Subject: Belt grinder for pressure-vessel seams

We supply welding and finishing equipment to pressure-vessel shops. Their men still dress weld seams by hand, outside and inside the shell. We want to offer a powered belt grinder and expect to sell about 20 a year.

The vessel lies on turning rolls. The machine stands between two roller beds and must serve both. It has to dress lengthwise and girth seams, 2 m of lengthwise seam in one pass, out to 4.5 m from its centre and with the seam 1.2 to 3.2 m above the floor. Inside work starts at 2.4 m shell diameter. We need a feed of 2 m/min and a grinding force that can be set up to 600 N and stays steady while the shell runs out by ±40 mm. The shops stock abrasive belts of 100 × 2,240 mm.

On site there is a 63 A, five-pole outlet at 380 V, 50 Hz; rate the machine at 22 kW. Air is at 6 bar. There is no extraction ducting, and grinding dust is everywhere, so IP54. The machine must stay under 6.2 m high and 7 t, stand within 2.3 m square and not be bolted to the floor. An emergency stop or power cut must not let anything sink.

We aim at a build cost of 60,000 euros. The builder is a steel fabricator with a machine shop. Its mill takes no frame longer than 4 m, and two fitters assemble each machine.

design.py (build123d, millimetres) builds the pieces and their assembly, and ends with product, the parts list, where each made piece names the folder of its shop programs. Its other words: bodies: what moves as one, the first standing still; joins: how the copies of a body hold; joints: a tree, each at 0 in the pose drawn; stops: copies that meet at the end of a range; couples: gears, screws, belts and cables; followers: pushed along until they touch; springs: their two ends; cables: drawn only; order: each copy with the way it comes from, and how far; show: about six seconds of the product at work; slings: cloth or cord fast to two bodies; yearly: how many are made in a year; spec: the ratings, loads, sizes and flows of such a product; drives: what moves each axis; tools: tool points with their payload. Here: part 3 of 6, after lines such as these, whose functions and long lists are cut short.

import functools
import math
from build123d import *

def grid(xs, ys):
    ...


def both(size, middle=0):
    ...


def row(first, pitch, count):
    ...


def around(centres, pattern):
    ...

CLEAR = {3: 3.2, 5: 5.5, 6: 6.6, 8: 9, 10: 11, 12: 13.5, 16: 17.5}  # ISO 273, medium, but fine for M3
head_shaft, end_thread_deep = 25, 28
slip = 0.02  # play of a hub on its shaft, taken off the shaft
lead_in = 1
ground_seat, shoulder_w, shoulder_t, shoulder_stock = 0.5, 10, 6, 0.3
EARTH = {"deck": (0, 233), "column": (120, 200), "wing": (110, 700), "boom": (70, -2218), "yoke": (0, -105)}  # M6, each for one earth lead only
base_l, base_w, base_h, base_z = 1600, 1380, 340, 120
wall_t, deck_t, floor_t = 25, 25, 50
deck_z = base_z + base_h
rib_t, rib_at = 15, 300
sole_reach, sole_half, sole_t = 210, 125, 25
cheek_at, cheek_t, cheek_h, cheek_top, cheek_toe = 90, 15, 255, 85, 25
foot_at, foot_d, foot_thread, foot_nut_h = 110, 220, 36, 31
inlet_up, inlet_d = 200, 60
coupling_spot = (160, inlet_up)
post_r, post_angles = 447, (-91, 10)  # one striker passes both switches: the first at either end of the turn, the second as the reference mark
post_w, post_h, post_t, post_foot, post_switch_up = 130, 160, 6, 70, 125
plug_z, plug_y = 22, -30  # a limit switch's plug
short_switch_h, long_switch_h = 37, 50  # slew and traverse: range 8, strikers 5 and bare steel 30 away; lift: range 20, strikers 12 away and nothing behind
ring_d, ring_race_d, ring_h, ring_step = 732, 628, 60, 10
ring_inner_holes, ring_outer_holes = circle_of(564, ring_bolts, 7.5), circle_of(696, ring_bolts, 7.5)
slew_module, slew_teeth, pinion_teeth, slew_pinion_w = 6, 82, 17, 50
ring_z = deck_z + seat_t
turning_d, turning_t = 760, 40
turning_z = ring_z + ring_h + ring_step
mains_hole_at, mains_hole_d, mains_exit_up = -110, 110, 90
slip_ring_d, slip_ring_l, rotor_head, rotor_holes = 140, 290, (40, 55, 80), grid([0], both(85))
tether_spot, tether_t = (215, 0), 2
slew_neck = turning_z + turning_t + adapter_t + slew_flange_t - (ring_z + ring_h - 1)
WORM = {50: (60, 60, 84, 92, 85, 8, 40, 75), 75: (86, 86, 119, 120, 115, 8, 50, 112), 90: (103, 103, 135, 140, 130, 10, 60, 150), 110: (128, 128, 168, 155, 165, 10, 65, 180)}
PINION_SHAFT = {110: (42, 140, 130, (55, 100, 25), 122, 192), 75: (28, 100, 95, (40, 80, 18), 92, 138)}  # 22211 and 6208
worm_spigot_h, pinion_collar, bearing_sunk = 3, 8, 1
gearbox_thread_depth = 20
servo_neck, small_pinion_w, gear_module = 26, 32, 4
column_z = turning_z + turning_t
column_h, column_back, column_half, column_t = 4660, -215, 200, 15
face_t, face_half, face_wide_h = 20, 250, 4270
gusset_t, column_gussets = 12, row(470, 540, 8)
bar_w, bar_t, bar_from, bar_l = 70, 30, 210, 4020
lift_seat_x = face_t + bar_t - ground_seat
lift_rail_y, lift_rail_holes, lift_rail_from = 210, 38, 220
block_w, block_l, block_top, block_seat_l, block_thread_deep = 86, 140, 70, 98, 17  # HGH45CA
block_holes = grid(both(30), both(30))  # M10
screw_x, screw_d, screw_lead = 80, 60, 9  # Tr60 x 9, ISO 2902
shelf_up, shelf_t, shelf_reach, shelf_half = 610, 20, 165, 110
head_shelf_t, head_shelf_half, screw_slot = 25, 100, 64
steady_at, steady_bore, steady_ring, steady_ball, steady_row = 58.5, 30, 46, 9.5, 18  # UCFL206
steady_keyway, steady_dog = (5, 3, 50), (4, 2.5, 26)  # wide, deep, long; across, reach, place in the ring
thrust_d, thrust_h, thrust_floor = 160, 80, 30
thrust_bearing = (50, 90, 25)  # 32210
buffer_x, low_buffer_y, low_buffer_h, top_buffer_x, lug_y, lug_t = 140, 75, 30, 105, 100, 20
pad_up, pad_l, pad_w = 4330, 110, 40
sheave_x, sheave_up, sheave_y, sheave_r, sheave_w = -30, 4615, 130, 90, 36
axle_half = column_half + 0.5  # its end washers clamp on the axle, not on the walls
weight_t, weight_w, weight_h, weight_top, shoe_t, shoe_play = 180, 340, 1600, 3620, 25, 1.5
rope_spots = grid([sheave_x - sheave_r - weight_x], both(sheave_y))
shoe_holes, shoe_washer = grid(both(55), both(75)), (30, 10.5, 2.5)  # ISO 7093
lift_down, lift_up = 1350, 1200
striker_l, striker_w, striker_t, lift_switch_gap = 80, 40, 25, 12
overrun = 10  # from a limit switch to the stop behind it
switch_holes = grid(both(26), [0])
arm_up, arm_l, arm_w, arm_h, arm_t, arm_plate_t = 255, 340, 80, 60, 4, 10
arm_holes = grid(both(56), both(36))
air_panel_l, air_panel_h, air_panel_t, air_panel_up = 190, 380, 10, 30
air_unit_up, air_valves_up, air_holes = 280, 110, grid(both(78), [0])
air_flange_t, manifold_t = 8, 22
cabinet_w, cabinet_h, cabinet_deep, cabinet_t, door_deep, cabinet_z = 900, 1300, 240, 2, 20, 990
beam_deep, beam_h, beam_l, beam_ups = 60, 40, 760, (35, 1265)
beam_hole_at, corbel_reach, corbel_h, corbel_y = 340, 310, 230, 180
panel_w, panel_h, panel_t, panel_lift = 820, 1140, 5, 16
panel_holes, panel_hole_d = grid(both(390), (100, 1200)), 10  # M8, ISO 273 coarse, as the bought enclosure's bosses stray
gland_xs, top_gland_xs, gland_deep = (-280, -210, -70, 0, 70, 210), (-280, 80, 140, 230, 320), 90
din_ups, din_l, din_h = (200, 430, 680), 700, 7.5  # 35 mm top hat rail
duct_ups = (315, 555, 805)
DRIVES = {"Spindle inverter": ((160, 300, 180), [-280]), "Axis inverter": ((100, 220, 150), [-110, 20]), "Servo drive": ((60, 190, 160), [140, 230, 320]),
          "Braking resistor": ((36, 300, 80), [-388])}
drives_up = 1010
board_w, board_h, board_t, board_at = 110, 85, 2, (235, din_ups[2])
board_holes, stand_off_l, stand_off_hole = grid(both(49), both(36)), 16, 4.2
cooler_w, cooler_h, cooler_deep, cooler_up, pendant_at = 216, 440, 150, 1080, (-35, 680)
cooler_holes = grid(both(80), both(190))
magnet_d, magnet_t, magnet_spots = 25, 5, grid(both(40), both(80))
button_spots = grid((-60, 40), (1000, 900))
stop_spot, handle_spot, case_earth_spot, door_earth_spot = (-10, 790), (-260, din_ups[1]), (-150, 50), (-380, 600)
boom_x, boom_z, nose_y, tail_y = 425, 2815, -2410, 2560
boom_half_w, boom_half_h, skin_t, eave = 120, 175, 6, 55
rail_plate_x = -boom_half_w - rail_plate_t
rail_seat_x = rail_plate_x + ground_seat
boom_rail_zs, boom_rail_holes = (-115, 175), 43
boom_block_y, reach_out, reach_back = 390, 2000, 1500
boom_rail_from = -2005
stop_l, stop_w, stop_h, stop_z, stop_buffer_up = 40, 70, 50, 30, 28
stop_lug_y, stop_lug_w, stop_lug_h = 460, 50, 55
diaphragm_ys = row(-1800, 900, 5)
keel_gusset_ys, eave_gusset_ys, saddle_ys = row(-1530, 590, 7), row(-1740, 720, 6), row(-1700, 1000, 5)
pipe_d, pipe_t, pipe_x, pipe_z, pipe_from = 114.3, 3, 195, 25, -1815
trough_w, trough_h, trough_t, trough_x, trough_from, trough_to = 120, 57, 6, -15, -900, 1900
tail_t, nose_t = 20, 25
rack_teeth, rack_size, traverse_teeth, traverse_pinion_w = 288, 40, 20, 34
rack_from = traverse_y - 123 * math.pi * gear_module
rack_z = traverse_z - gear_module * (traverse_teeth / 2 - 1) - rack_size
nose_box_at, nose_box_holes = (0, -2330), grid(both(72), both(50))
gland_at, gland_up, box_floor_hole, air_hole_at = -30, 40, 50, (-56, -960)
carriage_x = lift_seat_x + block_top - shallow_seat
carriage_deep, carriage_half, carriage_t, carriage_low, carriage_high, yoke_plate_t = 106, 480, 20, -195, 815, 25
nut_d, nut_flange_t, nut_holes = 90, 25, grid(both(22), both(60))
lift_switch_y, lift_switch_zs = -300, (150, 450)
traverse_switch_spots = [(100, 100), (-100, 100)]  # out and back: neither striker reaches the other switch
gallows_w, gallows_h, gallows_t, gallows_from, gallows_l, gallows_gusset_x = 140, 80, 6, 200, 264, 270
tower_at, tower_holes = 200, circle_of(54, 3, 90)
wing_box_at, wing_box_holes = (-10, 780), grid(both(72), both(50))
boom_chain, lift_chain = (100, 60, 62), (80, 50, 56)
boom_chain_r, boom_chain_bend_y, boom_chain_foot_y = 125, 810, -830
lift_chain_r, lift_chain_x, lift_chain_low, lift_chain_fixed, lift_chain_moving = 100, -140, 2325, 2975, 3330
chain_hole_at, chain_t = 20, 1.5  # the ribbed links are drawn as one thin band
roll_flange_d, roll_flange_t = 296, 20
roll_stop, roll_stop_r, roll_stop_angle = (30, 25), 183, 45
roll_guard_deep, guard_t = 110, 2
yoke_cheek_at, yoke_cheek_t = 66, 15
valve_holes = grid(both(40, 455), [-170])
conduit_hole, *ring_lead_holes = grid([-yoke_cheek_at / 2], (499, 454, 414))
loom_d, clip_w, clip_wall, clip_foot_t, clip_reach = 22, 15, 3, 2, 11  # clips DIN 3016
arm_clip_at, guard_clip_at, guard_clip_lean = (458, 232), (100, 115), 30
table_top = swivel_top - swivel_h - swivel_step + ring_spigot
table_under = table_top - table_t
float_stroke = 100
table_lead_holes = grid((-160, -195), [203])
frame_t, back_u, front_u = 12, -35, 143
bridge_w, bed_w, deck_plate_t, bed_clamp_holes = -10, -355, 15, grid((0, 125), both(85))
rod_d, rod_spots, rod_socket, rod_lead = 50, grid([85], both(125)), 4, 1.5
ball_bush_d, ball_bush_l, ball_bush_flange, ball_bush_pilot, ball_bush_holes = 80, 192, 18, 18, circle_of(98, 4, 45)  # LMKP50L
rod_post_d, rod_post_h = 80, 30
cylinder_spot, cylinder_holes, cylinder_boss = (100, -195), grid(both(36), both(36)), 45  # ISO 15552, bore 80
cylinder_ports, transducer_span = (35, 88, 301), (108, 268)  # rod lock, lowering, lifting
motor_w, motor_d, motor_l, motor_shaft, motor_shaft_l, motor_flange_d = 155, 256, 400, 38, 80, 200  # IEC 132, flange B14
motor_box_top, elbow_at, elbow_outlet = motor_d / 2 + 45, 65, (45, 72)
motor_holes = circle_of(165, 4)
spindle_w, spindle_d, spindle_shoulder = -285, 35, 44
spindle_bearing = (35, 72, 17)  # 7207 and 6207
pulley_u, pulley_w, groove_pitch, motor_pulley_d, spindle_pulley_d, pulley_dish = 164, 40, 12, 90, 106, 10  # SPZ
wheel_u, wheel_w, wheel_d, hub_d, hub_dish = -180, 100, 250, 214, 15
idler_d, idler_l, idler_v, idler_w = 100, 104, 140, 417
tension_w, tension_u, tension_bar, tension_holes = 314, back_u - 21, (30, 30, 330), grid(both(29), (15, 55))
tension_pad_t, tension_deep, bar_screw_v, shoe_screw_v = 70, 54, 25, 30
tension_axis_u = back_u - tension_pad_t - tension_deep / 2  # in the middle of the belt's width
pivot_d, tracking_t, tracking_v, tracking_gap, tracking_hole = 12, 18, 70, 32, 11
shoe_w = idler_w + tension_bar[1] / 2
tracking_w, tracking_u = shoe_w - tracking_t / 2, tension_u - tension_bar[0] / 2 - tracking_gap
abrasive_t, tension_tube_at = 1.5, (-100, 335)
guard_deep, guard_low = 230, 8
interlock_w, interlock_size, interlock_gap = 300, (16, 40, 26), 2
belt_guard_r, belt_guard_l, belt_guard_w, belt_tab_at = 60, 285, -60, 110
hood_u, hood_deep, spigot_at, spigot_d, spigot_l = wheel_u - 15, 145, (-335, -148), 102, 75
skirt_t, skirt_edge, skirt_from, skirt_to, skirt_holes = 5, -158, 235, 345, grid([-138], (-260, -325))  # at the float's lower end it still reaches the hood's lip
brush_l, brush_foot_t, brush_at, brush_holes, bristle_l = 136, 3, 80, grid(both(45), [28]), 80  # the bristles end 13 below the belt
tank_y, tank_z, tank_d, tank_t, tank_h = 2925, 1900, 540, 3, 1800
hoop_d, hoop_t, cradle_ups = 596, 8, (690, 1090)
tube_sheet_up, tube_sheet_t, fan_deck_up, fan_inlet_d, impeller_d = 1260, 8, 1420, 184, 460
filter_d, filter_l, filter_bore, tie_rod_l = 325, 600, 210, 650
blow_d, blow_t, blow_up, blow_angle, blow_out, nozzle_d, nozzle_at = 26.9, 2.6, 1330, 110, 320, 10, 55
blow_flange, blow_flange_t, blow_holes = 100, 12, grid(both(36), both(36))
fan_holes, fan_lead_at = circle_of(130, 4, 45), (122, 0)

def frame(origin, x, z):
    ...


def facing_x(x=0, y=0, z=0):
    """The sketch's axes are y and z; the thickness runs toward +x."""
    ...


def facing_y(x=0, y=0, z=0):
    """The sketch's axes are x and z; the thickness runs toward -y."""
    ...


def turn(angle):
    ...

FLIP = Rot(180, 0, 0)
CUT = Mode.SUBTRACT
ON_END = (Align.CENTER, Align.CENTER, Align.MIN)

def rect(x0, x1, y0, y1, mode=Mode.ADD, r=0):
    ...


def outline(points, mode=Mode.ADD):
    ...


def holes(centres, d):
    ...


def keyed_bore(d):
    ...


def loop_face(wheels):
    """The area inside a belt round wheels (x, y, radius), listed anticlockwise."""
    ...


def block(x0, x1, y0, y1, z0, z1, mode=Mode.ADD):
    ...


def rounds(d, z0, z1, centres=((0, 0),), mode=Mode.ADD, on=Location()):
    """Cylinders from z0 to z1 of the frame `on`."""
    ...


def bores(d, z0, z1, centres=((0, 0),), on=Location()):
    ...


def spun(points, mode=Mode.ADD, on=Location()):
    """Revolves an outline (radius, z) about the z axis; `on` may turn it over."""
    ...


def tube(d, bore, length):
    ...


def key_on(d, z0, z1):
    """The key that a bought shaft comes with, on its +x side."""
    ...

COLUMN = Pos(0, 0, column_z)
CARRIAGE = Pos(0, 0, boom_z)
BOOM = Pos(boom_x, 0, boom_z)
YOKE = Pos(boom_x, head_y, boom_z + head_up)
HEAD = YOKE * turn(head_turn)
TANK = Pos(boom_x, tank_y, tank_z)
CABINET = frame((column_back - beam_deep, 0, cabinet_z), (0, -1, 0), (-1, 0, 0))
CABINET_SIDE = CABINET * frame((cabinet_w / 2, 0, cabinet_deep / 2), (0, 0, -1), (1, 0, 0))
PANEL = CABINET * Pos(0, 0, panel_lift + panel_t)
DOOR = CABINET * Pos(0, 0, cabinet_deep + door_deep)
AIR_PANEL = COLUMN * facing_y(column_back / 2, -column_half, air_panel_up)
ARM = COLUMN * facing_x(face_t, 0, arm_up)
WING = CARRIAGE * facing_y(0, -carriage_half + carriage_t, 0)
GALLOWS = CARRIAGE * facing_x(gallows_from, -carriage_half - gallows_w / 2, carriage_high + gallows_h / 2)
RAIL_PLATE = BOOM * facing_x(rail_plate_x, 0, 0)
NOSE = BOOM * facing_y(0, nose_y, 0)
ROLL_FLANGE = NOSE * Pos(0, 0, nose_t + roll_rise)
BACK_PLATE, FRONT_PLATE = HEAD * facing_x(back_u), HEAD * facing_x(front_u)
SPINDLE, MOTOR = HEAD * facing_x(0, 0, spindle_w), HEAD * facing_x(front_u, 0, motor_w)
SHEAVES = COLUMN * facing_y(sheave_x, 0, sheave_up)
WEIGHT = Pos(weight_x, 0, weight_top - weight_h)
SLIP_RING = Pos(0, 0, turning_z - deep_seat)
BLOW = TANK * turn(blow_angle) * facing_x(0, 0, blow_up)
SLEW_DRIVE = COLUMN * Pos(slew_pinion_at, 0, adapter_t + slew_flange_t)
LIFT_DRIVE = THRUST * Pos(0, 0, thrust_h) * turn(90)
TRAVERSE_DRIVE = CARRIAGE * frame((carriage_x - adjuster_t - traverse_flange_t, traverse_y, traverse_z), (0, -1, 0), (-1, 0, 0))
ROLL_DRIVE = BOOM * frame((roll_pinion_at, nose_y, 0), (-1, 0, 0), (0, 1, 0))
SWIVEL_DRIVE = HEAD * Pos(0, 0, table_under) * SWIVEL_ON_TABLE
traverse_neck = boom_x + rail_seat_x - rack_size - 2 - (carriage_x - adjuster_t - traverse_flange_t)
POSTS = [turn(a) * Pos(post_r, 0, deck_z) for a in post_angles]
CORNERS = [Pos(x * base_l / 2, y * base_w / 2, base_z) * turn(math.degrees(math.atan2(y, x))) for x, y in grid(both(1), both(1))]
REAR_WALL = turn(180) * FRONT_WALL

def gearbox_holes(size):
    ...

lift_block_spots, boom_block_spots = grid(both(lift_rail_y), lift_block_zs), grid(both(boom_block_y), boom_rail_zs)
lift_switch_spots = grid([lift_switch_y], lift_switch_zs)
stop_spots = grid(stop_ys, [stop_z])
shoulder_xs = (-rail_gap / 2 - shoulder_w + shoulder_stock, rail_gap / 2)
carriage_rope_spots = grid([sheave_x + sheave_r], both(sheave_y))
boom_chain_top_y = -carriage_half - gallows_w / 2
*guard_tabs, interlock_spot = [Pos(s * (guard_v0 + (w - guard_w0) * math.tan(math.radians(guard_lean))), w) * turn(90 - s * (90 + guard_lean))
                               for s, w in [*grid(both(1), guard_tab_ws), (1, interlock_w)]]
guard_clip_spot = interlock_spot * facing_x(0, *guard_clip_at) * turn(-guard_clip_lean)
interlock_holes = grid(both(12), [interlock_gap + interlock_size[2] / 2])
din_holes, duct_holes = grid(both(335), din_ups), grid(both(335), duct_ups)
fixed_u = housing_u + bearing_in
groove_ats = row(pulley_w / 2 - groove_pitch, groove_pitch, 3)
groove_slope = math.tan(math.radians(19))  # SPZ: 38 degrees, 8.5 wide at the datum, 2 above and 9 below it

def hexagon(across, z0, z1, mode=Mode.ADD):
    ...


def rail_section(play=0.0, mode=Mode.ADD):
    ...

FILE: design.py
def make_guide_block():
    with BuildPart() as p:
        with BuildSketch(Plane.XZ):
            rect(*both(block_w / 2), 9.5, block_top)
            rail_section(0.05, CUT)
        extrude(amount=block_l / 2, both=True)
        for end in both(1):  # the scrapers stand lower than the seat
            block(*both(block_w / 2), end * block_seat_l / 2, end * block_l / 2, block_top - 4, block_top, CUT)
        bores(10, block_top - block_thread_deep, block_top, block_holes)
    return p.part


def make_ball_bush():
    """LMKP50L: its flange bears on z = 0, its pilot stands above and its body below."""
    r, end = ball_bush_d / 2, ball_bush_pilot - ball_bush_l
    with BuildPart() as p:
        with BuildSketch():
            RectangleRounded(92, 92, 8)
            holes(ball_bush_holes, CLEAR[8])
        extrude(amount=-ball_bush_flange)
        spun([(0, end), (r, end), (r, ball_bush_pilot - lead_in), (r - lead_in, ball_bush_pilot), (0, ball_bush_pilot)])
        bores(rod_d + 0.04, end, ball_bush_pilot)
    return p.part


def make_bellows():
    """It reaches over the bush, so that it folds to no less than half its length."""
    length, folds = table_under + ball_bush_pilot - ball_bush_l + 70 - (bed_w + deck_plate_t + rod_post_h), 9
    wave = [(ball_bush_d / 2 + (7 if k % 2 else 2), length * k / (2 * folds)) for k in range(1, 2 * folds)]
    low, high = rod_post_d / 2 - 0.65, ball_bush_d / 2 - 0.65  # its cuffs stretch over post and bush
    inside = [(low, -10), (low, 0), *wave, (high, length), (high, length + 10)]
    with BuildPart() as p:
        spun(inside + [(r + 1.5, z) for r, z in reversed(inside)])
    return p.part


# ---------------------------------------------------------------- Bought: lift screw set
screw_foot = shelf_up - 35 - column_h - head_shelf_t  # from the thrust housing's underside
sleeve_float = 0.5  # at each end of the gearbox's sleeve, so that the thrust bearing alone carries the screw
thrust_top, screw_top = thrust_floor + thrust_bearing[2], thrust_h + WORM[90][3] + sleeve_float


def make_lift_screw():
    """Its foot slides in the steady bearing as it warms."""
    wide, deep, long = steady_keyway
    with BuildPart() as p:
        rounds(steady_bore - slip, screw_foot, screw_foot + 70)
        block(steady_bore / 2 - deep, steady_bore / 2, *both(wide / 2), screw_foot, screw_foot + long, CUT)
        rounds(screw_d, screw_foot + 70, thrust_floor)
        rounds(thrust_bearing[0], 0, thrust_top + 20)
        rounds(46, 0, thrust_h - sleeve_float)
        rounds(38 - slip, 0, screw_top)
        key_on(38, thrust_h + 20, thrust_h + 110)
        bores(12, screw_top - end_thread_deep, screw_top)
    return p.part


def make_lift_nut():
    with BuildPart() as p:
        with BuildSketch():
            Circle(78)
            rect(*both(nut_d / 2 + 2), *both(80), Mode.INTERSECT)
            holes(nut_holes, 10)
        extrude(amount=-nut_flange_t)
        rounds(nut_d, -nut_flange_t - 20, 75)
        bores(screw_d + 0.1, -nut_flange_t - 20, 75)
    return p.part


def make_safety_nut():
    """It runs on the screw's thread under the bronze nut, which keeps it from turning by two dogs across a wear gap; thread, dogs and gap are left off"""
    return tube(nut_d, screw_d + 0.5, 60)


def make_lock_nut():
    with BuildPart() as p:
        rounds(68, 1, 14)
        rounds(60, 0, 1)
        bores(thrust_bearing[0], 0, 14)
        with PolarLocations(34, 4):
            Box(5, 6, 14, align=ON_END, mode=CUT)
    return p.part


def make_steady_bearing():
    """UCFL206, its back on z = 0."""
    with BuildPart() as p:
        with BuildSketch():
            add(loop_face([(0, -steady_at, 15.5), (0, 0, 40)]))
            add(loop_face([(0, 0, 40), (0, steady_at, 15.5)]))
            holes(grid([0], both(steady_at)), 16)
        extrude(amount=13)
        rounds(76, 0, 31)
        bores(steady_ring + 0.2, 0, 31)
        with Locations((0, 0, steady_row)):
            Torus(steady_ring / 2, steady_ball / 2 + 0.02, mode=CUT)
    return p.part


def make_steady_inner():
    """The free-side form: the dog point of its set screw runs in the lift screw's keyway, and clamps nothing."""
    d, reach, at = steady_dog
    with BuildPart() as p:
        add(tube(steady_ring, steady_bore, 31))
        with Locations((0, 0, steady_row)):
            Torus(steady_ring / 2, steady_ball / 2)  # the row of balls
        rounds(d, *both(reach, steady_bore / 2), [(0, at)], on=facing_y())
    return p.part


# ---------------------------------------------------------------- Bought: gearmotors
def make_worm_case(size):
    """About its output; the worm lies along y at x = size. Either face mounts. A first stage is drawn as the plain neck to the motor"""
    half, behind, before, thick, pitch_d, thread, bore, motor_face = WORM[size]
    body = thick / 2 - 6
    with BuildPart() as p:
        with BuildSketch():
            rect(-behind, before, *both(half), r=size / 5)
        extrude(amount=body, both=True)
        for y in row(-half * 0.6, half * 0.3, 5):  # cooling grooves
            block(before - 6, before, *both(size / 14, y), *both(body), CUT)
        rounds(pitch_d + 2.6 * thread, *both(thick / 2))
        if size in PINION_SHAFT:
            rounds(PINION_SHAFT[size][2], *both(thick / 2 + worm_spigot_h))
        rounds(size * 0.95, half, half + 4, [(size, 0)], on=facing_y())
        rounds(size, -motor_face, -half, [(size, 0)], on=facing_y())
        rounds(2 * body, -motor_face, 8 - motor_face, [(size, 0)], on=facing_y())
        bores(bore, *both(thick))
        for side in (Location(), FLIP):
            bores(thread, thick / 2 - gearbox_thread_depth, thick / 2, gearbox_holes(size), side)
    return p.part


def make_head_output_shaft():
    """z = 0 is the gearbox's mounting face."""
    tip, r = 1 - servo_neck - small_pinion_w, (head_shaft - slip) / 2
    with BuildPart() as p:
        rounds(WORM[50][6] - 0.1, -servo_neck, WORM[50][3])
        spun([(0, tip), (r - lead_in, tip), (r, tip + lead_in), (r, -servo_neck), (0, -servo_neck)])
        key_on(head_shaft, tip + 3, -servo_neck - 2)
        bores(10, tip, tip + end_thread_deep)
    return p.part


def make_output_sleeve(size, bore):
    """A gearbox's hollow output shaft."""
    with BuildPart() as p:
        with BuildSketch():
            Circle(WORM[size][6] / 2 - 0.05)
            keyed_bore(bore)
        extrude(amount=WORM[size][3])
    return p.part


def finned(d, z0, z1, fins=24):
    ribs = [Vector(r, 0, z0 + 14).rotate(Axis.Z, 360 * (k + at) / fins) for k in range(fins) for r, at in ((d / 2 - 12, 0.25), (d / 2, 0.42), (d / 2, 0.58), (d / 2 - 12, 0.75))]
    rounds(d - 28, z0, z0 + 14)
    extrude(Face(Wire.make_polygon(ribs)), amount=z1 - z0 - 14, dir=(0, 0, 1))


def fan_cowl(d, z0, z1):
    spun([(0, z0), (d / 2, z0), (d / 2, z1 - d / 8), (d * 0.4, z1), (0, z1)])
    for r in row(d * 0.1, d * 0.07, 4):
        spun([(r, z1 - 3), (r + d * 0.04, z1 - 3), (r + d * 0.04, z1), (r, z1)], CUT)


def make_brake_motor(d, length):
    """Along z from its flange; brake and encoder lie under the cowl, the terminal box toward -y."""
    with BuildPart() as p:
        rounds(d * 0.85, 0, 12)
        finned(d, 12, length * 0.58)
        fan_cowl(d, length * 0.58, length)
        block(*both(d * 0.28), -d / 2 - 45, -d / 2 + 25, 30, 30 + d * 0.56)
        rounds(24, d * 0.28, d * 0.28 + 18, [(-d / 2 - 22, 30 + d * 0.28)], on=facing_x())
    return p.part


def make_servo(size, length):
    """Along z from its flange, with brake and absolute encoder; power and feedback plugs toward -y."""
    with BuildPart() as p:
        with BuildSketch() as s:
            Rectangle(size, size)
            chamfer(s.vertices(), size / 8)
        extrude(amount=length - 30)
        rounds(size * 0.85, length - 30, length)
        rounds(20, size * 0.4, size / 2 + 18, [(0, length - 55), (0, length - 16)], on=facing_y())
    return p.part


def make_spindle_motor():
    """Behind its flange on z = 0; the terminal box stands on top. It is ordered with a flat flange, without the spigot, so that it can slide."""
    with BuildPart() as p:
        rounds(motor_flange_d, 0, 18)
        finned(motor_d, 18, motor_l - 110, 32)
        fan_cowl(motor_d, motor_l - 110, motor_l)
        block(*both(50), -motor_box_top, -motor_d / 2 + 25, 25, 135)
        bores(32, motor_box_top - 15, motor_box_top, [(0, elbow_at)], facing_y())
        bores(10, 0, 16, motor_holes)
        bores(45, 0, motor_l - 60)
    return p.part


def make_conduit_elbow():
    """On the motor's terminal box; the conduit enters from +y."""
    out, up = elbow_outlet
    with BuildPart() as p:
        rounds(32, -12, 0)
        hexagon(44, 0, 12)
        spun([(0, 12), (25, 12), (25, 105), (18, 125), (0, 125)])
        rounds(40, -out, 0, [(0, up)], on=facing_y())
        bores(24, -12, 20)
        bores(44, 20, 100)
        bores(28, -out, 0, [(0, up)], facing_y())
    return p.part


def make_motor_shaft():
    tip = motor_shaft_l
    with BuildPart() as p:
        rounds(44.9, 61 - motor_l, 3)
        rounds(motor_shaft - slip, 3, tip)
        key_on(motor_shaft, 8, tip - 4)
        bores(12, tip - end_thread_deep, tip)
    return p.part


def make_fan_motor():
    with BuildPart() as p:
        rounds(160, 0, 14)
        finned(220, 14, 300)
        block(100, 150, *both(45), 40, 130)
        bores(8, 0, 16, fan_holes)
        bores(28, 100, 300)
    return p.part


def make_fan_impeller():
    back, shroud = 334, tank_h - fan_deck_up - tank_t - 6
    with BuildPart() as p:
        rounds(27.9, 101, 350)
        rounds(impeller_d, back - 4, back)
        with Locations((0, 0, back)), PolarLocations(165, 8):
            Box(140, 3, shroud - back, rotation=(0, 0, 35), align=ON_END)
        spun([(fan_inlet_d / 2, shroud), (impeller_d / 2, shroud), (impeller_d / 2, shroud + 3), (fan_inlet_d / 2, shroud + 3)])
    return p.part


def make_filter():
    """Open at the top, where its gasket seats on z = 0. Its 150 pleats are drawn as 30"""
    pleats = [(r * math.cos(k * math.pi / 30), r * math.sin(k * math.pi / 30)) for k, r in enumerate([filter_d / 2 - 2, filter_bore / 2 + 12] * 30)]
    with BuildPart() as p:
        with BuildSketch(Plane.XY.offset(-10)):
            outline(pleats)
        extrude(amount=15 - filter_l)
        rounds(filter_bore + 50, -8, 0)
        rounds(filter_d, -20, -8)
        rounds(filter_d, -filter_l, 12 - filter_l)
        bores(filter_bore, 12 - filter_l, 0)
        bores(CLEAR[12], -filter_l, 0)
    return p.part


def make_pulse_valve():
    """Its flange lies on z = 0; the pilot stands on the valve and the air tank hangs below."""
    with BuildPart() as p:
        block(*both(blow_flange / 2), *both(blow_flange / 2), 0, 10)
        rounds(64, 0, 120)
        block(*both(18), 20, 75, 65, 105)
        rounds(34, 0, 75, [(0, 85)], on=facing_y())
        with Locations(facing_y() * Pos(0, 85, 70)):
            Cylinder(70, 300, align=ON_END)
        bores(CLEAR[8], 0, 10, blow_holes)
        bores(21, 0, 60)
    return p.part


# ---------------------------------------------------------------- Bought: air cylinders, belts and chains
piston_at = 185


def make_float_cylinder():
    """Centring boss, rod lock, front cap, tube and rear cap, from its mounting face up; the transducer reads the piston's magnet."""
    with BuildPart() as p:
        for z0, z1 in ((0, 70), (72, 105), (282, 320)):
            with BuildSketch(Plane.XY.offset(z0)):
                RectangleRounded(95, 95, 12)
            extrude(amount=z1 - z0)
        rounds(86, 0, 320)
        spun([(0, -12), (cylinder_boss / 2 - lead_in, -12), (cylinder_boss / 2, lead_in - 12), (cylinder_boss / 2, 0), (0, 0)])
        rounds(16, 47, 62, grid([0], cylinder_ports), on=facing_y())
        block(-56, -41, *both(7), *transducer_span)
        bores(80, piston_at - float_stroke / 2, piston_at + 25 + float_stroke / 2)
        bores(25.1, -12, piston_at)
        bores(10, 0, 20, cylinder_holes)
    return p.part


def make_float_piston():
    foot = table_top - bridge_w - deck_plate_t
    with BuildPart() as p:
        rounds(25, foot, piston_at)
        rounds(79.9, piston_at, piston_at + 25)
        bores(12, foot, foot + 26)
    return p.part


tension_top = shoe_w - tracking_t - tension_w
tension_off, tension_on = 15, 10  # of its stroke: to slip the belt on, and to take up a long, stretched one
tension_guides = grid(both(46), [tension_deep / 2])


def make_tension_cylinder():
    """A guided cylinder: its back on z = 0, its rods along +y."""
    middle = [(0, tension_deep / 2)]
    with BuildPart() as p:
        block(*both(60), 0, 69, 0, tension_deep)
        bores(CLEAR[8], 0, tension_deep, tension_holes)
        bores(14, tension_deep - 6, tension_deep, tension_holes)
        bores(40, -42 - tension_on, -30 + tension_off, middle, facing_y())
        bores(16.1, -69, -30, middle, facing_y())
        bores(16.1, -69, 0, tension_guides, facing_y())
    return p.part


def make_tension_rods():
    middle = [(0, tension_deep / 2)]
    with BuildPart() as p:
        block(*both(59), tension_top - 12, tension_top, 5, tension_deep - 5)
        rounds(16, -tension_top, -30, middle, on=facing_y())
        rounds(39.9, -42, -30, middle, on=facing_y())
        rounds(16, -tension_top, -22, tension_guides, on=facing_y())
        bores(8, -tension_top, 12 - tension_top, grid(both(shoe_screw_v), [tension_deep / 2]), facing_y())
    return p.part


def make_v_belt():
    """About the spindle; it fills the groove from 2 above the datum to 6 below."""
    loop = lambda up: loop_face([(0, 0, spindle_pulley_d / 2 + up), (0, motor_w - spindle_w, motor_pulley_d / 2 + up)])
    path = loop(0).outer_wire()
    start = path.edges().filter_by(GeomType.LINE)[0]
    at, way = start @ 0.5, start % 0.5
    out = way.cross(Vector(0, 0, 1))
    out *= math.copysign(1, out.X * at.X)
    section = [at + out * up + Vector(0, 0, side * (4.25 + up * groove_slope)) for up, side in ((2, 1), (2, -1), (-6, -1), (-6, 1))]
    with BuildPart() as p:
        sweep(Face(Wire.make_polygon(section)), path)
    return p.part


def make_abrasive_belt():
    rise = idler_w - spindle_w
    loop = lambda t: loop_face([(0, 0, wheel_d / 2 + t), (idler_v, rise, idler_d / 2 + t), (-idler_v, rise, idler_d / 2 + t)])
    with BuildPart() as p:
        with BuildSketch():
            add(loop(abrasive_t))
            add(loop(0), mode=CUT)
        extrude(amount=wheel_w)
    return p.part


def make_wheel_tyre():
    return tube(wheel_d, hub_d + 0.1, wheel_w)


def energy_chain(path, size, feet):
    """Links along a path in the sketch plane, their width along z. feet: the sides (+1 left of the path) on which its two ends are screwed down."""
    wide, high, pitch = size
    count, cheek, half = round(path.length / pitch), chain_t, high / 2
    heading = lambda at, way: Pos(at) * turn(math.degrees(math.atan2(way.Y, way.X)))
    pins = [heading(path @ (k / count), path % (k / count)) for k in range(count + 1)]
    links = [heading((a.position + b.position) / 2, b.position - a.position) for a, b in zip(pins, pins[1:])]
    spot = lambda at, x, y: (at * Pos(x, y)).position
    edge = lambda side: [spot(pins[0], -15, side * (half - 0.5)),
                         *(point for link, pin in zip(links, pins[1:]) for point in (spot(link, -12, side * (half - 0.5)), spot(link, 12, side * (half - 0.5)), spot(pin, 0, side * (half - 8)))),
                         spot(pins[-1], 15, side * (half - 0.5))]
    rivets = [Wire.make_circle(high / 7, Plane(pin.position)) for pin in pins[1:-1]]
    side_band = Face(Wire.make_polygon(edge(-1) + edge(1)[::-1]), rivets)
    ends = [pin * Pos(way * 30, side * (half - cheek / 2)) for pin, way, side in zip((pins[0], pins[-1]), (-1, 1), feet)]
    with BuildPart() as p:
        extrude([Pos(0, 0, z) * side_band for z in (-wide / 2, wide / 2 - cheek)], amount=cheek, dir=(0, 0, 1))
        with Locations(*[link * Pos(0, side * (half - 4)) for link in links for side in both(1)]):
            Box(0.55 * pitch, cheek, wide - cheek)
        with Locations(*[end * Pos(-way * 8, 0) for end, way in zip(ends, (-1, 1))]):
            Box(40, cheek, wide - cheek)
        with Locations(*[end * Pos(0, 0, z) * Rot(90, 0, 0) for end in ends for z in both(chain_hole_at)]):
            Cylinder(CLEAR[6] / 2, 6, mode=CUT)
    return p.part

def boom_chain_path():
    """In y and z from the boom's axis: along the trough, round the bend, and up to the gallows."""
    low = boom_half_h + skin_t + trough_h + boom_chain[1] / 2
    top = carriage_high - boom_chain[1] / 2
    bend, high = boom_chain_bend_y, low + 2 * boom_chain_r
    with BuildLine() as path:
        Line((boom_chain_foot_y, low), (bend, low))
        ThreePointArc((bend, low), (bend + boom_chain_r, low + boom_chain_r), (bend, high))
        sag = TangentArc((bend, high), Vector(bend, high) * 0.2 + Vector(boom_chain_top_y, top) * 0.8, tangent=(-1, 0))
        TangentArc(sag @ 1, (boom_chain_top_y, top), tangent=sag % 1)
    return path.wire()


def make_boom_chain():
    return energy_chain(boom_chain_path(), boom_chain, (-1, -1))


def make_lift_chain():
    """In x and z from the middle of its loop: down from the column, and up to the carriage."""
    r = lift_chain_r
    with BuildLine() as path:
        Line((-r, lift_chain_fixed - lift_chain_low), (-r, 0))
        ThreePointArc((-r, 0), (0, -r), (r, 0))
        Line((r, 0), (r, lift_chain_moving - lift_chain_low))
    return energy_chain(path.wire(), lift_chain, (1, -1))


# ---------------------------------------------------------------- Bought: controls and air
def make_limit_switch(high):
    with BuildPart() as p:
        block(*both(33), *both(20), 0, 8)
        block(*both(20), *both(20), 0, high)
        bores(CLEAR[5], 0, 8, switch_holes)
        rounds(12, 20, -plug_y, [(0, plug_z)], on=facing_y())  # M12 plug
    return p.part


def make_interlock():
    """On the guard's band, along +z from the cover's inner face."""
    out, wide, long = interlock_size
    with BuildPart() as p:
        block(0, out, *both(wide / 2), interlock_gap, interlock_gap + long)
        bores(5, 0, 10, interlock_holes, facing_x())
    return p.part


def make_slip_ring_rotor():
    """Its strap lies under z = 0; the leads and the air leave its head toward -x."""
    x, y, high = rotor_head
    with BuildPart() as p:
        block(*both(35), *both(rotor_holes[1][1] + 15), -8, 0)
        block(*both(x), *both(y), -high, -8)
        rounds(50, 10 - slip_ring_l, 0)
        bores(CLEAR[8], -8, 0, rotor_holes)
    return p.part


def make_slip_ring_stator():
    """It rides on the rotor; a springy tether to the deck only keeps it from turning."""
    deck = deck_z - SLIP_RING.position.Z
    with BuildPart() as p:
        rounds(slip_ring_d, -slip_ring_l, -rotor_head[2] - 1)
        block(0, tether_spot[0] + 12, *both(18), deck, deck + tether_t)
        bores(50.1, 9.9 - slip_ring_l, 0)
        bores(CLEAR[6], deck, deck + tether_t, [tether_spot])
    return p.part


def make_supply_inlet():
    with BuildPart() as p:
        block(*both(53), *both(53), 0, 8)
        rounds(80, 0, 75)
        rounds(inlet_d - 2, -45, 0)
        bores(68, 30, 75)
        bores(CLEAR[6], 0, 8, grid(both(42), both(42)))
    return p.part


def make_air_coupling():
    with BuildPart() as p:
        rounds(16, -20, 0)
        rounds(13, -35, 0)
        hexagon(24, 0, 10)
        rounds(22, 10, 44)
        bores(8, -35, 44)
    return p.part


def make_air_tee():
    """Push-in, through the boom's top: its branch points along +y."""
    with BuildPart() as p:
        rounds(16, -12, 0)
        rounds(13, -26, 0)
        hexagon(22, 0, 8)
        rounds(18, 8, 40)
        rounds(16, -28, 0, [(0, 22)], on=facing_y())
        bores(8, -26, 40)
        bores(6, -28, 0, [(0, 22)], facing_y())
    return p.part


def make_air_unit():
    """Shut-off valve, filter with gauge, and oiler."""
    with BuildPart() as p:
        block(*both(88), *both(14), 0, air_flange_t)
        block(*both(68), *both(24), 0, 62)
        rounds(40, 24, 105, [(0, 34), (46, 34)], on=facing_y())
        rounds(32, -70, -24, [(-46, 34), (0, 34)], on=facing_y())
        rounds(42, 62, 80)
        bores(CLEAR[6], 0, air_flange_t, air_holes)
    return p.part


def valve_block(valves, hole_at):
    pitch = 2 * (hole_at - 10) / valves
    with BuildPart() as p:
        block(*both(hole_at + 9), *both(36), 0, manifold_t)
        for x in row(pitch / 2 - hole_at + 10, pitch, valves):
            block(*both(pitch / 2 - 1, x), -50, 42, manifold_t, 52)
        bores(CLEAR[6], 0, manifold_t, grid(both(hole_at), [0]))
    return p.part


def make_air_valves():
    return valve_block(5, air_holes[1][0])


def make_head_valves():
    """Lifting, lowering, rod lock and belt tension; the proportional regulator hangs below."""
    with BuildPart() as p:
        add(valve_block(4, 40))
        block(0, 45, 36, 90, 0, 45)
    return p.part


def make_junction_box(high, front_gland_ups, side_gland_ups):
    """Glands toward -y, +y and +x, and a grommet in the floor; their sealing inserts and the lid's joint are left off"""
    with BuildPart() as p:
        block(*both(82), *both(60), 0, 5)
        with BuildSketch():
            RectangleRounded(126, 130, 10)
        extrude(amount=high - 18)
        with BuildSketch(Plane.XY.offset(high - 18)):
            RectangleRounded(132, 136, 12)
        extrude(amount=18)
        block(*both(60), *both(62), 5, high - 4, CUT)
        block(-60, 25, *both(15), 25, high - 22)  # terminals
        for wall, at, up in (*((facing_y(), gland_at, up) for up in front_gland_ups), (turn(180) * facing_y(), -gland_at, gland_up), *((facing_x(), 0, up) for up in side_gland_ups)):
            rounds(44, 62, 74, [(at, up)], on=wall)
            bores(38, 55, 74, [(at, up)], wall)
        bores(box_floor_hole, 0, 5)
        bores(CLEAR[6], 0, 5, nose_box_holes)
    return p.part


def make_tower_foot():
    with BuildPart() as p:
        rounds(68, 0, 6)
        rounds(24, 0, 50)
        rounds(52, 50, 105)
        bores(CLEAR[5], 0, 6, tower_holes)
    return p.part


def make_tower_lamp():
    with BuildPart() as p:
        spun([(0, 0), (24, 0), (26, 3), (26, 45), (24, 48), (0, 48)])
    return p.part


console_side = [(0, -60), (80, -145), (240, -145), (245, -60), (220, 45), (65, 205), (0, 60)]
console_half = 230
(console_x0, console_z0), (console_x1, console_z1) = console_side[4:6]
CONSOLE_DESK = frame(((console_x0 + console_x1) / 2, 0, (console_z0 + console_z1) / 2), (0, 1, 0), (console_z1 - console_z0, 0, console_x0 - console_x1))


def make_console():
    with BuildPart() as p:
        with BuildSketch(Plane.XZ):
            outline(console_side)
        extrude(amount=console_half, both=True)
        fillet(p.edges(), 8)
        bores(10, 0, 16, arm_holes, facing_x())
        rounds(60, 0, 14, [(165, -35)], on=CONSOLE_DESK)  # handwheel
        rounds(38, 0, 22, [(165, 55)], on=CONSOLE_DESK)  # emergency stop
    return p.part


def make_console_screen():
    with BuildPart() as p:
        block(-180, 90, *both(72), 0, 4)
    return p.part


hinge_ups, hinge_x, hinge_deep = (200, 1100), -cabinet_w / 2 - 8, cabinet_deep + 8


def make_cabinet():
    """About the middle of its back's lower edge; it opens toward +z."""
    w, t = cabinet_w / 2, cabinet_t
    side = frame((w, 0, cabinet_deep / 2), (0, 0, -1), (1, 0, 0))
    with BuildPart() as p:
        block(-w, w, 0, cabinet_h, 0, cabinet_deep)
        block(t - w, w - t, t, cabinet_h - t, t, cabinet_deep - t, CUT)
        block(18 - w, w - 18, 18, cabinet_h - 18, t, cabinet_deep, CUT)
        rounds(20, 0, panel_lift, panel_holes)
        rounds(6, 0, 14, [case_earth_spot])
        bores(8, t, panel_lift, panel_holes)
        bores(CLEAR[8], 0, t, grid(both(beam_hole_at), beam_ups))
        for xs, wall in ((gland_xs, facing_y()), (top_gland_xs, facing_y(0, cabinet_h + 20 - t))):  # cable glands
            rounds(44, -t, 20, grid(xs, [gland_deep]), on=wall)
            bores(32, -t, 20, grid(xs, [gland_deep]), wall)
        bores(CLEAR[6], -t, 0, around([(0, cooler_up)], cooler_holes), side)
        bores(120, -t, 0, grid([0], both(100, cooler_up)), side)
        for up in hinge_ups:
            block(hinge_x - 7, -w, up - 30, up, cabinet_deep - 20, hinge_deep + 7)
            rounds(8, -up - 28, -up, [(hinge_x, hinge_deep)], on=facing_y())
    return p.part


def make_cabinet_door():
    w, t = cabinet_w / 2, cabinet_t
    with BuildPart() as p:
        block(-w, w, 0, cabinet_h, cabinet_deep + 0.5, cabinet_deep + door_deep)
        block(t - w, w - t, t, cabinet_h - t, cabinet_deep, cabinet_deep + door_deep - t, CUT)
        for up in hinge_ups:
            block(-w - 1, t - w, up - 32, up, cabinet_deep, cabinet_deep + door_deep, CUT)
            rounds(14, -up - 30, -up, [(hinge_x, hinge_deep)], on=facing_y())
            block(hinge_x, t - w, up, up + 30, hinge_deep - 4, hinge_deep + 4)
            bores(8.1, -up - 30, -up, [(hinge_x, hinge_deep)], facing_y())
        rounds(28, cabinet_deep + door_deep, cabinet_deep + door_deep + 8, grid([w - 45], (300, 1000)))  # locks
        rounds(6, cabinet_deep + 4, cabinet_deep + door_deep, [door_earth_spot])
        bores(22.3, cabinet_deep, cabinet_deep + door_deep, [*button_spots, stop_spot, handle_spot])
    return p.part


def panel_stem():
    spun([(0, 0), (11, 0), (11, -cabinet_t), (11.6, -cabinet_t), (11, -cabinet_t - 5), (11, -45), (0, -45)])


def make_button(head_d, head_h):
    with BuildPart() as p:
        rounds(30, 0, 8)
        rounds(head_d, 8, head_h)
        panel_stem()
    return p.part


def make_breaker_handle():
    with BuildPart() as p:
        rounds(64, 0, 14)
        block(-14, 85, *both(11), 14, 36)
        panel_stem()
    return p.part


def make_cooler():
    with BuildPart() as p:
        with BuildSketch():
            RectangleRounded(cooler_w, cooler_h, 6)
        extrude(amount=cooler_deep)
        for x in row(-80, 18, 10):  # condenser grille
            block(*both(5, x), -20, 140, cooler_deep - 8, cooler_deep, CUT)
        block(25, 70, -85, -55, cooler_deep - 4, cooler_deep, CUT)  # thermostat
        for y, z in ((-10, 105), (-110, 70)):
            block(cooler_w / 2 - 8, cooler_w / 2, *both(32, y), *both(24, z), CUT)
        bores(6, 0, 12, cooler_holes)
    return p.part


def make_pendant():
    """Magnets in its back hold it on the cabinet; the operator carries it to the seam."""
    with BuildPart() as p:
        with BuildSketch():
            RectangleRounded(140, 250, 14)
        extrude(amount=55)
        block(*both(45), *both(108), 49, 55, CUT)
        rounds(24, 49, 60, grid(both(22), row(-20, 36, 4)))
        rounds(38, 49, 72, [(0, -75)])  # emergency stop
        rounds(20, 125, 165, [(0, 28)], on=facing_y())
        bores(magnet_d + 0.1, 0, magnet_t, magnet_spots)
    return p.part


def make_pendant_magnet():
    with BuildPart() as p:
        rounds(magnet_d, 0, magnet_t)
    return p.part


def make_drive(name):
    w, h, deep = DRIVES[name][0]
    with BuildPart() as p:
        block(*both(w / 2), *both(h / 2 + 16), 0, 4)
        block(*both(w / 2), *both(h / 2), 0, deep)
        for x in row(8 - w / 2, 11, int(w // 11) - 1):  # heat sink
            block(x, x + 7, *both(h / 2), 6, 45, CUT)
        block(*both(w * 0.3), h * 0.1, h * 0.4, deep, deep + 4)  # keypad
        bores(CLEAR[5], 0, 4, grid([0], both(h / 2 + 8)))
    return p.part


def make_braking_resistor():
    w, h, deep = DRIVES["Braking resistor"][0]
    with BuildPart() as p:
        block(*both(w / 2), *both(h / 2 + 16), 0, 4)
        block(*both(w / 2), *both(h / 2), 0, deep)
        bores(CLEAR[5], 0, 4, grid([0], both(h / 2 + 8)))
    return p.part


def make_din_rail():
    with BuildPart() as p:
        with BuildSketch(Plane.YZ):
            outline([(-17.5, din_h), (-12.5, din_h), (-12.5, 1), (12.5, 1), (12.5, din_h), (17.5, din_h), (17.5, din_h - 1), (13.5, din_h - 1), (13.5, 0),
                     (-13.5, 0), (-13.5, din_h - 1), (-17.5, din_h - 1)])
        extrude(amount=din_l / 2, both=True)
        bores(CLEAR[5], 0, 1, grid(both(din_holes[-1][0]), [0]))
    return p.part


def make_wire_duct():
    with BuildPart() as p:
        block(*both(din_l / 2), *both(20), 0, 60)
        block(*both(din_l / 2), *both(18), 2, 60, CUT)
        with Locations(*[(x, 0, 40) for x in row(-325, 50, 14)]):
            Box(10, 40, 40, mode=CUT)
        bores(CLEAR[5], 0, 2, grid(both(duct_holes[-1][0]), [0]))
    return p.part


def make_rail_device(w, h, deep, shaft=0):
    """Clips on the top hat rail, whose face is z = 0; its terminals lie on the shoulders."""
    with BuildPart() as p:
        block(*both(w / 2), *both(h / 2), -4, deep * 0.7)
        block(*both(w / 2), *both(h / 4), 0, deep)
        if shaft:  # its dog, which enters the door's handle, is left off
            block(*both(4), *both(4), deep, shaft)
        block(*both(w / 2), *both(17.5), -1, 0, CUT)
        block(*both(w / 2), *both(17), -4, 0, CUT)
    return p.part


# ---------------------------------------------------------------- Places of the pieces that stand more than once
def on(at, spots, z=0):
    return [at * Pos(x, y, z) for x, y in spots]


def under(at, spots, z=0):
    return [place * FLIP for place in on(at, spots, z)]


def hanging(x, y, z):
    """The sketch's axes are x and downward; the thickness runs toward +y."""
    return frame((x, y, z), (1, 0, 0), (0, 1, 0))


def case_at(drive, size, hand):
    return drive * Pos(0, 0, WORM[size][3] / 2) * Rot(0, 90 - 90 * hand, 0)


def motor_at(drive, size, hand):
    return drive * Pos(hand * size, WORM[size][7], WORM[size][3] / 2) * Rot(-90, 0, 0)


SLEW_MOTOR, LIFT_MOTOR, TRAVERSE_SERVO = motor_at(SLEW_DRIVE, 110, 1), motor_at(LIFT_DRIVE, 90, 1), motor_at(TRAVERSE_DRIVE, 75, -1)
rib_z, rib_xs = base_z + floor_t, both(rib_at, -rib_t / 2)
eave_top = boom_half_h + skin_t
SLEW_PINION = SLEW_DRIVE * Pos(0, 0, -slew_neck - slew_pinion_w)
TRAVERSE_PINION = TRAVERSE_DRIVE * Pos(0, 0, -traverse_neck - traverse_pinion_w)
SLEW_BEARING, TRAVERSE_BEARING = [at * Pos(0, 0, wide + pinion_collar + bearing_sunk) for at, wide in ((SLEW_PINION, slew_pinion_w), (TRAVERSE_PINION, traverse_pinion_w))]
HEAD_SHAFTS = [drive * turn(180) for drive in (ROLL_DRIVE, SWIVEL_DRIVE)]
HEAD_PINIONS = [shaft * Pos(0, 0, -servo_neck - small_pinion_w) for shaft in HEAD_SHAFTS]
END_STOPS = [at * turn(a) for at, a in zip(under(RAIL_PLATE, stop_spots), (0, 180))]
IDLERS = [HEAD * facing_x(wheel_u, v, idler_w) for v in both(idler_v)]
BELT_GUARDS = [FRONT_PLATE * Pos(0, belt_guard_w, frame_t) * turn(a) for a in (0, 180)]
TENSION_BAR = HEAD * facing_x(tension_u - tension_bar[0] / 2, 0, idler_w)
TRACKING_SPRING, TRACKING_KNOB = [HEAD * facing_x(u, tracking_v, tracking_w) for u in (tracking_u, tension_u + tension_bar[0] / 2)]
PIVOT = HEAD * Pos(tension_axis_u, 0, shoe_w)
GUARD_BAND = BACK_PLATE * Pos(0, 0, guard_t - guard_deep)
INTERLOCK = GUARD_BAND * interlock_spot
CLIPS = [YOKE * frame((-yoke_cheek_t / 2, *arm_clip_at), (0, 0, -1), (-1, 0, 0)), GUARD_BAND * guard_clip_spot]
ELBOW = HEAD * Pos(front_u - elbow_at, 0, motor_w + motor_box_top)
BRUSH = HEAD * frame((back_u - brush_at, skirt_edge - skirt_t, -skirt_to), (-1, 0, 0), (0, 1, 0))
SPIGOT, REDUCER = HEAD * facing_x(hood_u + hood_deep, *spigot_at), BOOM * facing_y(pipe_x, pipe_from, pipe_z)
AIR_TEE = BOOM * Pos(*air_hole_at, eave_top)
CYLINDER = HEAD * Pos(*cylinder_spot, bridge_w + deck_plate_t)
CONSOLE = COLUMN * Pos(face_t + arm_l + 2 * arm_plate_t, 0, arm_up)
TOWER = GALLOWS * facing_y() * Pos(0, tower_at, -gallows_h / 2) * Rot(0, 180, 0)
TROUGH = BOOM * hanging(trough_x, trough_from, eave_top + trough_h)
CHAIN_BRACKET = facing_x(lift_chain_x - lift_chain_r + lift_chain[1] / 2, -column_half, lift_chain_fixed)
CHAIN_CLEAT = facing_x(lift_chain_x + lift_chain_r + lift_chain[1] / 2, -carriage_half, lift_chain_moving)
HEAD_VALVES = YOKE * frame((-yoke_cheek_at - yoke_cheek_t / 2, 455, valve_holes[0][1]), (0, 1, 0), (-1, 0, 0))
WING_BOX, NOSE_BOX = WING * Pos(*wing_box_at, carriage_t), BOOM * Pos(*nose_box_at, eave_top)
STEADY = COLUMN * Pos(screw_x, 0, shelf_up) * FLIP
FAN, FILTER, PULSE_VALVE = TANK * Pos(0, 0, tank_h) * FLIP, TANK * Pos(0, 0, tube_sheet_up), BLOW * Pos(0, 0, blow_out + blow_flange_t)
INLET, AIR_INLET = on(REAR_WALL, [(0, inlet_up), coupling_spot], wall_t)
AIR_UNIT, AIR_VALVES = on(AIR_PANEL, [(0, air_unit_up), (0, air_valves_up)], air_panel_t)
BOARD = PANEL * Pos(*board_at, stand_off_l - panel_t)
COOLER, PENDANT = on(CABINET_SIDE, [(0, cooler_up), pendant_at])
EARTHS = [Pos(*EARTH["deck"], deck_z - deck_t) * FLIP, COLUMN * facing_x(column_back, *EARTH["column"]) * FLIP, WING * Pos(*EARTH["wing"], carriage_t), BOOM * Pos(*EARTH["boom"], eave_top),
          ROLL_FLANGE * Pos(*EARTH["yoke"], roll_flange_t)]
pad_drop = column_z + pad_up - (boom_z + carriage_high + lift_up)

# Gear on the top hat rails: width, height, depth (and the reach of a door shaft), rail, places along it
RAIL_GEAR = {
    "Terminal strip": ((300, 60, 50), 0, [-160, 160]),
    "Main breaker": ((90, 130, 80, 186), 1, [handle_spot[0]]),
    "Contactor": ((55, 85, 110), 1, [-160, -95]),
    "Fan starter": ((45, 120, 100), 1, [-25]),
    "Spindle breaker": ((54, 85, 70), 1, [45]),
    "Breaker": ((54, 85, 70), 1, row(105, 60, 3)),
    "Control breaker": ((54, 85, 70), 1, [285]),
    "Power supply": ((65, 125, 120), 2, [-270]),
    "PLC": ((240, 100, 80), 2, [-80]),
    "Safety relay": ((45, 100, 115), 2, [100]),
}

AT = {
    "Side wall": [turn(a) * facing_x(base_l / 2 - wall_t, 0, base_z) for a in (0, 180)],
    "Long rib": [facing_y(0, y + rib_t / 2, rib_z) for y in both(rib_at)],
    "Inner rib": [facing_x(x, 0, rib_z) for x in rib_xs],
    "Outer rib": [turn(a) * facing_x(x, rib_at + rib_t / 2, rib_z) for a in (0, 180) for x in rib_xs],
    "Outrigger sole": CORNERS,
    "Outrigger cheek": [c * facing_y(-cheek_at, y, sole_t) for c in CORNERS for y in (-cheek_at, cheek_at + cheek_t)],
    "Levelling foot": [c * Pos(foot_at, 0, -base_z) for c in CORNERS],
    "Foot nut": [c * Pos(foot_at, 0, -foot_nut_h) for c in CORNERS],
    "Foot lock nut": [c * Pos(foot_at, 0, sole_t) for c in CORNERS],
    "Switch post": POSTS,
    "Earth lug": EARTHS,
    "Grommet": [*(post * Pos(-plug_z, 0) for post in POSTS), BACK_PLATE * Pos(*tension_tube_at, frame_t), TANK * Pos(*fan_lead_at, tank_h + hoop_t), TOWER * Pos(0, 0, -gallows_t) * FLIP,
                *on(YOKE, ring_lead_holes), *on(HEAD, table_lead_holes, table_top)],
    "Loom clip": CLIPS,
    "Conduit clip": [at * Pos(0, 0, clip_foot_t) * turn(180) for at in CLIPS],
    "Clip nut": under(CLIPS[1], [(0, 0)], -guard_t),
    "Cable bush": [SLIP_RING * Pos(mains_hole_at, 0) * FLIP, COLUMN * facing_x(column_back, 0, mains_exit_up) * FLIP],
    "Slew switch": [post * frame((0, 0, post_switch_up), (0, -1, 0), (-1, 0, 0)) for post in POSTS],
    "Ring nut": on(Pos(0, 0, ring_z + ring_step - 14.8), ring_outer_holes),
    "Slew striker": [turn(post_angles[0] + 180) * facing_x(turning_d / 2, -striker_l / 2, turning_z + turning_t / 2)],
    "Column side": [COLUMN * facing_y(0, y) for y in (column_t - column_half, column_half)],
    "Column gusset": [COLUMN * frame((0, s * column_half, up + s * gusset_t / 2), (-1, 0, 0), (0, 0, -s)) for s in both(1) for up in column_gussets],
    "Rail bar": [COLUMN * facing_x(face_t, y, bar_from) for y in both(lift_rail_y)],
    "Lift rail": [COLUMN * facing_x(lift_seat_x, y, lift_rail_from) for y in both(lift_rail_y)],
    "Lift shoulder": [COLUMN * facing_x(face_t + bar_t, y + x, lift_rail_from) for y in both(lift_rail_y) for x in shoulder_xs],
    "Lift striker": [facing_x(carriage_x - long_switch_h - lift_switch_gap - striker_t, -lift_rail_y - bar_w / 2 - striker_l, boom_z + z + end + math.copysign(striker_w / 2 - overrun, end))
                     for z, end in zip(lift_switch_zs, (-lift_down, lift_up))],
    "Shelf gusset": [COLUMN * hanging(face_t, y - gusset_t / 2, up) for up, half in ((shelf_up, shelf_half), (column_h, head_shelf_half)) for y in both(half - 14)],
    "Buffer pad": [COLUMN * Pos(0, y, pad_up) for y in both(lug_y)],
    "Lifting lug": [COLUMN * facing_y(face_t, y + lug_t / 2, pad_up + lug_t) for y in both(lug_y)],
    "Lower buffer": on(COLUMN, grid([buffer_x], both(low_buffer_y)), shelf_up + shelf_t),
    "Upper buffer": under(COLUMN, grid([top_buffer_x], both(lug_y)), pad_up),
    "Sheave": [SHEAVES * Pos(0, 0, z) for z in both(sheave_y)],
    "Sheave bush": [SHEAVES * Pos(0, 0, z) for z in both(sheave_y)],
    "Outer spacer": [SHEAVES * side * Pos(0, 0, sheave_y + sheave_w / 2 + 0.5) for side in (Location(), FLIP)],
    "Weight shoe": [WEIGHT * Pos(0, 0, z) for z in (-shoe_t, weight_h)],
    "Shoe washer": under(WEIGHT, shoe_holes, -shoe_t) + on(WEIGHT, shoe_holes, weight_h + shoe_t),
    "Weight rope socket": on(WEIGHT, rope_spots, weight_h),
    "Carriage rope socket": on(CARRIAGE, carriage_rope_spots, carriage_high),
    "Rope lock nut": on(CARRIAGE, carriage_rope_spots, carriage_high),
    "Cabinet beam": [CABINET * frame((0, up, -beam_deep / 2), (0, 0, 1), (-1, 0, 0)) for up in beam_ups],
    "Cabinet corbel": [frame((column_back, y + column_t / 2, cabinet_z), (-1, 0, 0), (0, -1, 0)) for y in both(corbel_y)],
    "Arm plate": [ARM, ARM * Pos(0, 0, arm_plate_t + arm_l)],
    "Top hat rail": on(PANEL, grid([0], din_ups)),
    "Wire duct": on(PANEL, grid([0], duct_ups)),
    "Board stand-off": on(BOARD, board_holes, -stand_off_l),
    "Push button": on(DOOR, button_spots),
    "Pendant magnet": on(PENDANT, magnet_spots),
    **{name: on(PANEL, grid(xs, [drives_up])) for name, (_, xs) in DRIVES.items()},
    **{name: on(PANEL, grid(xs, [din_ups[rail]]), din_h) for name, (_, rail, xs) in RAIL_GEAR.items()},
    "Lift block": [CARRIAGE * facing_x(lift_seat_x, y, z) for y, z in lift_block_spots],
    "Boom block": [BOOM * frame((rail_seat_x, y, z), (0, 0, 1), (-1, 0, 0)) for y, z in boom_block_spots],
    "Lift switch": [CARRIAGE * frame((carriage_x, y, z), (0, 1, 0), (-1, 0, 0)) for y, z in lift_switch_spots],
    "Traverse switch": [CARRIAGE * facing_x(carriage_x + carriage_deep, y, z) for y, z in traverse_switch_spots],
    "Diaphragm": [BOOM * facing_y(0, y) for y in diaphragm_ys],
    "Keel gusset": [BOOM * hanging(-boom_half_w, y, -boom_half_h) for y in keel_gusset_ys],
    "Eave gusset": [BOOM * hanging(boom_half_w, y, boom_half_h) for y in eave_gusset_ys],
    "Pipe saddle": [BOOM * facing_y(0, y) for y in saddle_ys],
    "Boom striker": under(RAIL_PLATE, [(y + end - striker_l / 2 + math.copysign(striker_l / 2 - overrun, end), z)
                                       for (y, z), end in zip(traverse_switch_spots, (reach_out, -reach_back))]),
    "Boom rail": [BOOM * frame((rail_seat_x, boom_rail_from, z), (0, 0, 1), (-1, 0, 0)) for z in boom_rail_zs],
    "Boom shoulder": [BOOM * frame((rail_plate_x, boom_rail_from, z + x), (0, 0, 1), (-1, 0, 0)) for z in boom_rail_zs for x in shoulder_xs],
    "Rack": on(RAIL_PLATE, [(rack_from, rack_z)], ground_seat - rack_size),
    "End stop": END_STOPS,
    "Traverse buffer": [at * facing_x(stop_l / 2, 0, stop_buffer_up) for at in END_STOPS],
    "Stop lug": [CARRIAGE * facing_y(carriage_x + carriage_deep, y, stop_z) for y in (lug_t - stop_lug_y, stop_lug_y)],
    "Roll stop": [NOSE * turn(a) * Pos(roll_stop_r, 0, nose_t) for a in both(roll_stop_angle)],
    "Head gearbox": [case_at(ROLL_DRIVE, 50, -1), case_at(SWIVEL_DRIVE, 50, 1)],
    "Head servo": [motor_at(ROLL_DRIVE, 50, -1) * turn(90), motor_at(SWIVEL_DRIVE, 50, 1)],
    "Head output shaft": HEAD_SHAFTS,
    "Head pinion": HEAD_PINIONS,
    "Small end washer": [TRAVERSE_DRIVE * Pos(0, 0, WORM[75][3]), *(at * FLIP for at in (*HEAD_PINIONS, *IDLERS))],
    "Large end washer": [SLEW_DRIVE * Pos(0, 0, WORM[110][3]), SHEAVES * Pos(0, 0, -axle_half) * FLIP, SPINDLE * Pos(0, 0, wheel_u + hub_dish) * FLIP,
                         SPINDLE * Pos(0, 0, pulley_u + pulley_w - pulley_dish), MOTOR * Pos(0, 0, motor_shaft_l + 1),
                         SHEAVES * Pos(0, 0, axle_half), LIFT_DRIVE * Pos(0, 0, WORM[90][3] + sleeve_float)],
    "Upper cheek": [YOKE * facing_x(x - yoke_cheek_t / 2) for x in both(yoke_cheek_at)],
    "Lower cheek": [YOKE * facing_x(x - yoke_cheek_t / 2) for x in both(yoke_cheek_at)],
    "Ball bush": on(HEAD, rod_spots, table_under),
    "Guide rod": on(HEAD, rod_spots, bed_w + deck_plate_t),
    "Rod post": on(HEAD, rod_spots, bed_w + deck_plate_t),
    "Bellows": on(HEAD, rod_spots, bed_w + deck_plate_t + rod_post_h),
    "Wheel bearing inner": [SPINDLE * Pos(0, 0, u) for u in row(fixed_u, spindle_bearing[2], 2)],
    "Wheel bearing outer": [SPINDLE * Pos(0, 0, u) for u in row(fixed_u, spindle_bearing[2], 2)],
    "V-belt": [SPINDLE * Pos(0, 0, pulley_u + at) for at in groove_ats],
    "Idler": [at * Pos(0, 0, (wheel_w - idler_l) / 2) for at in IDLERS],
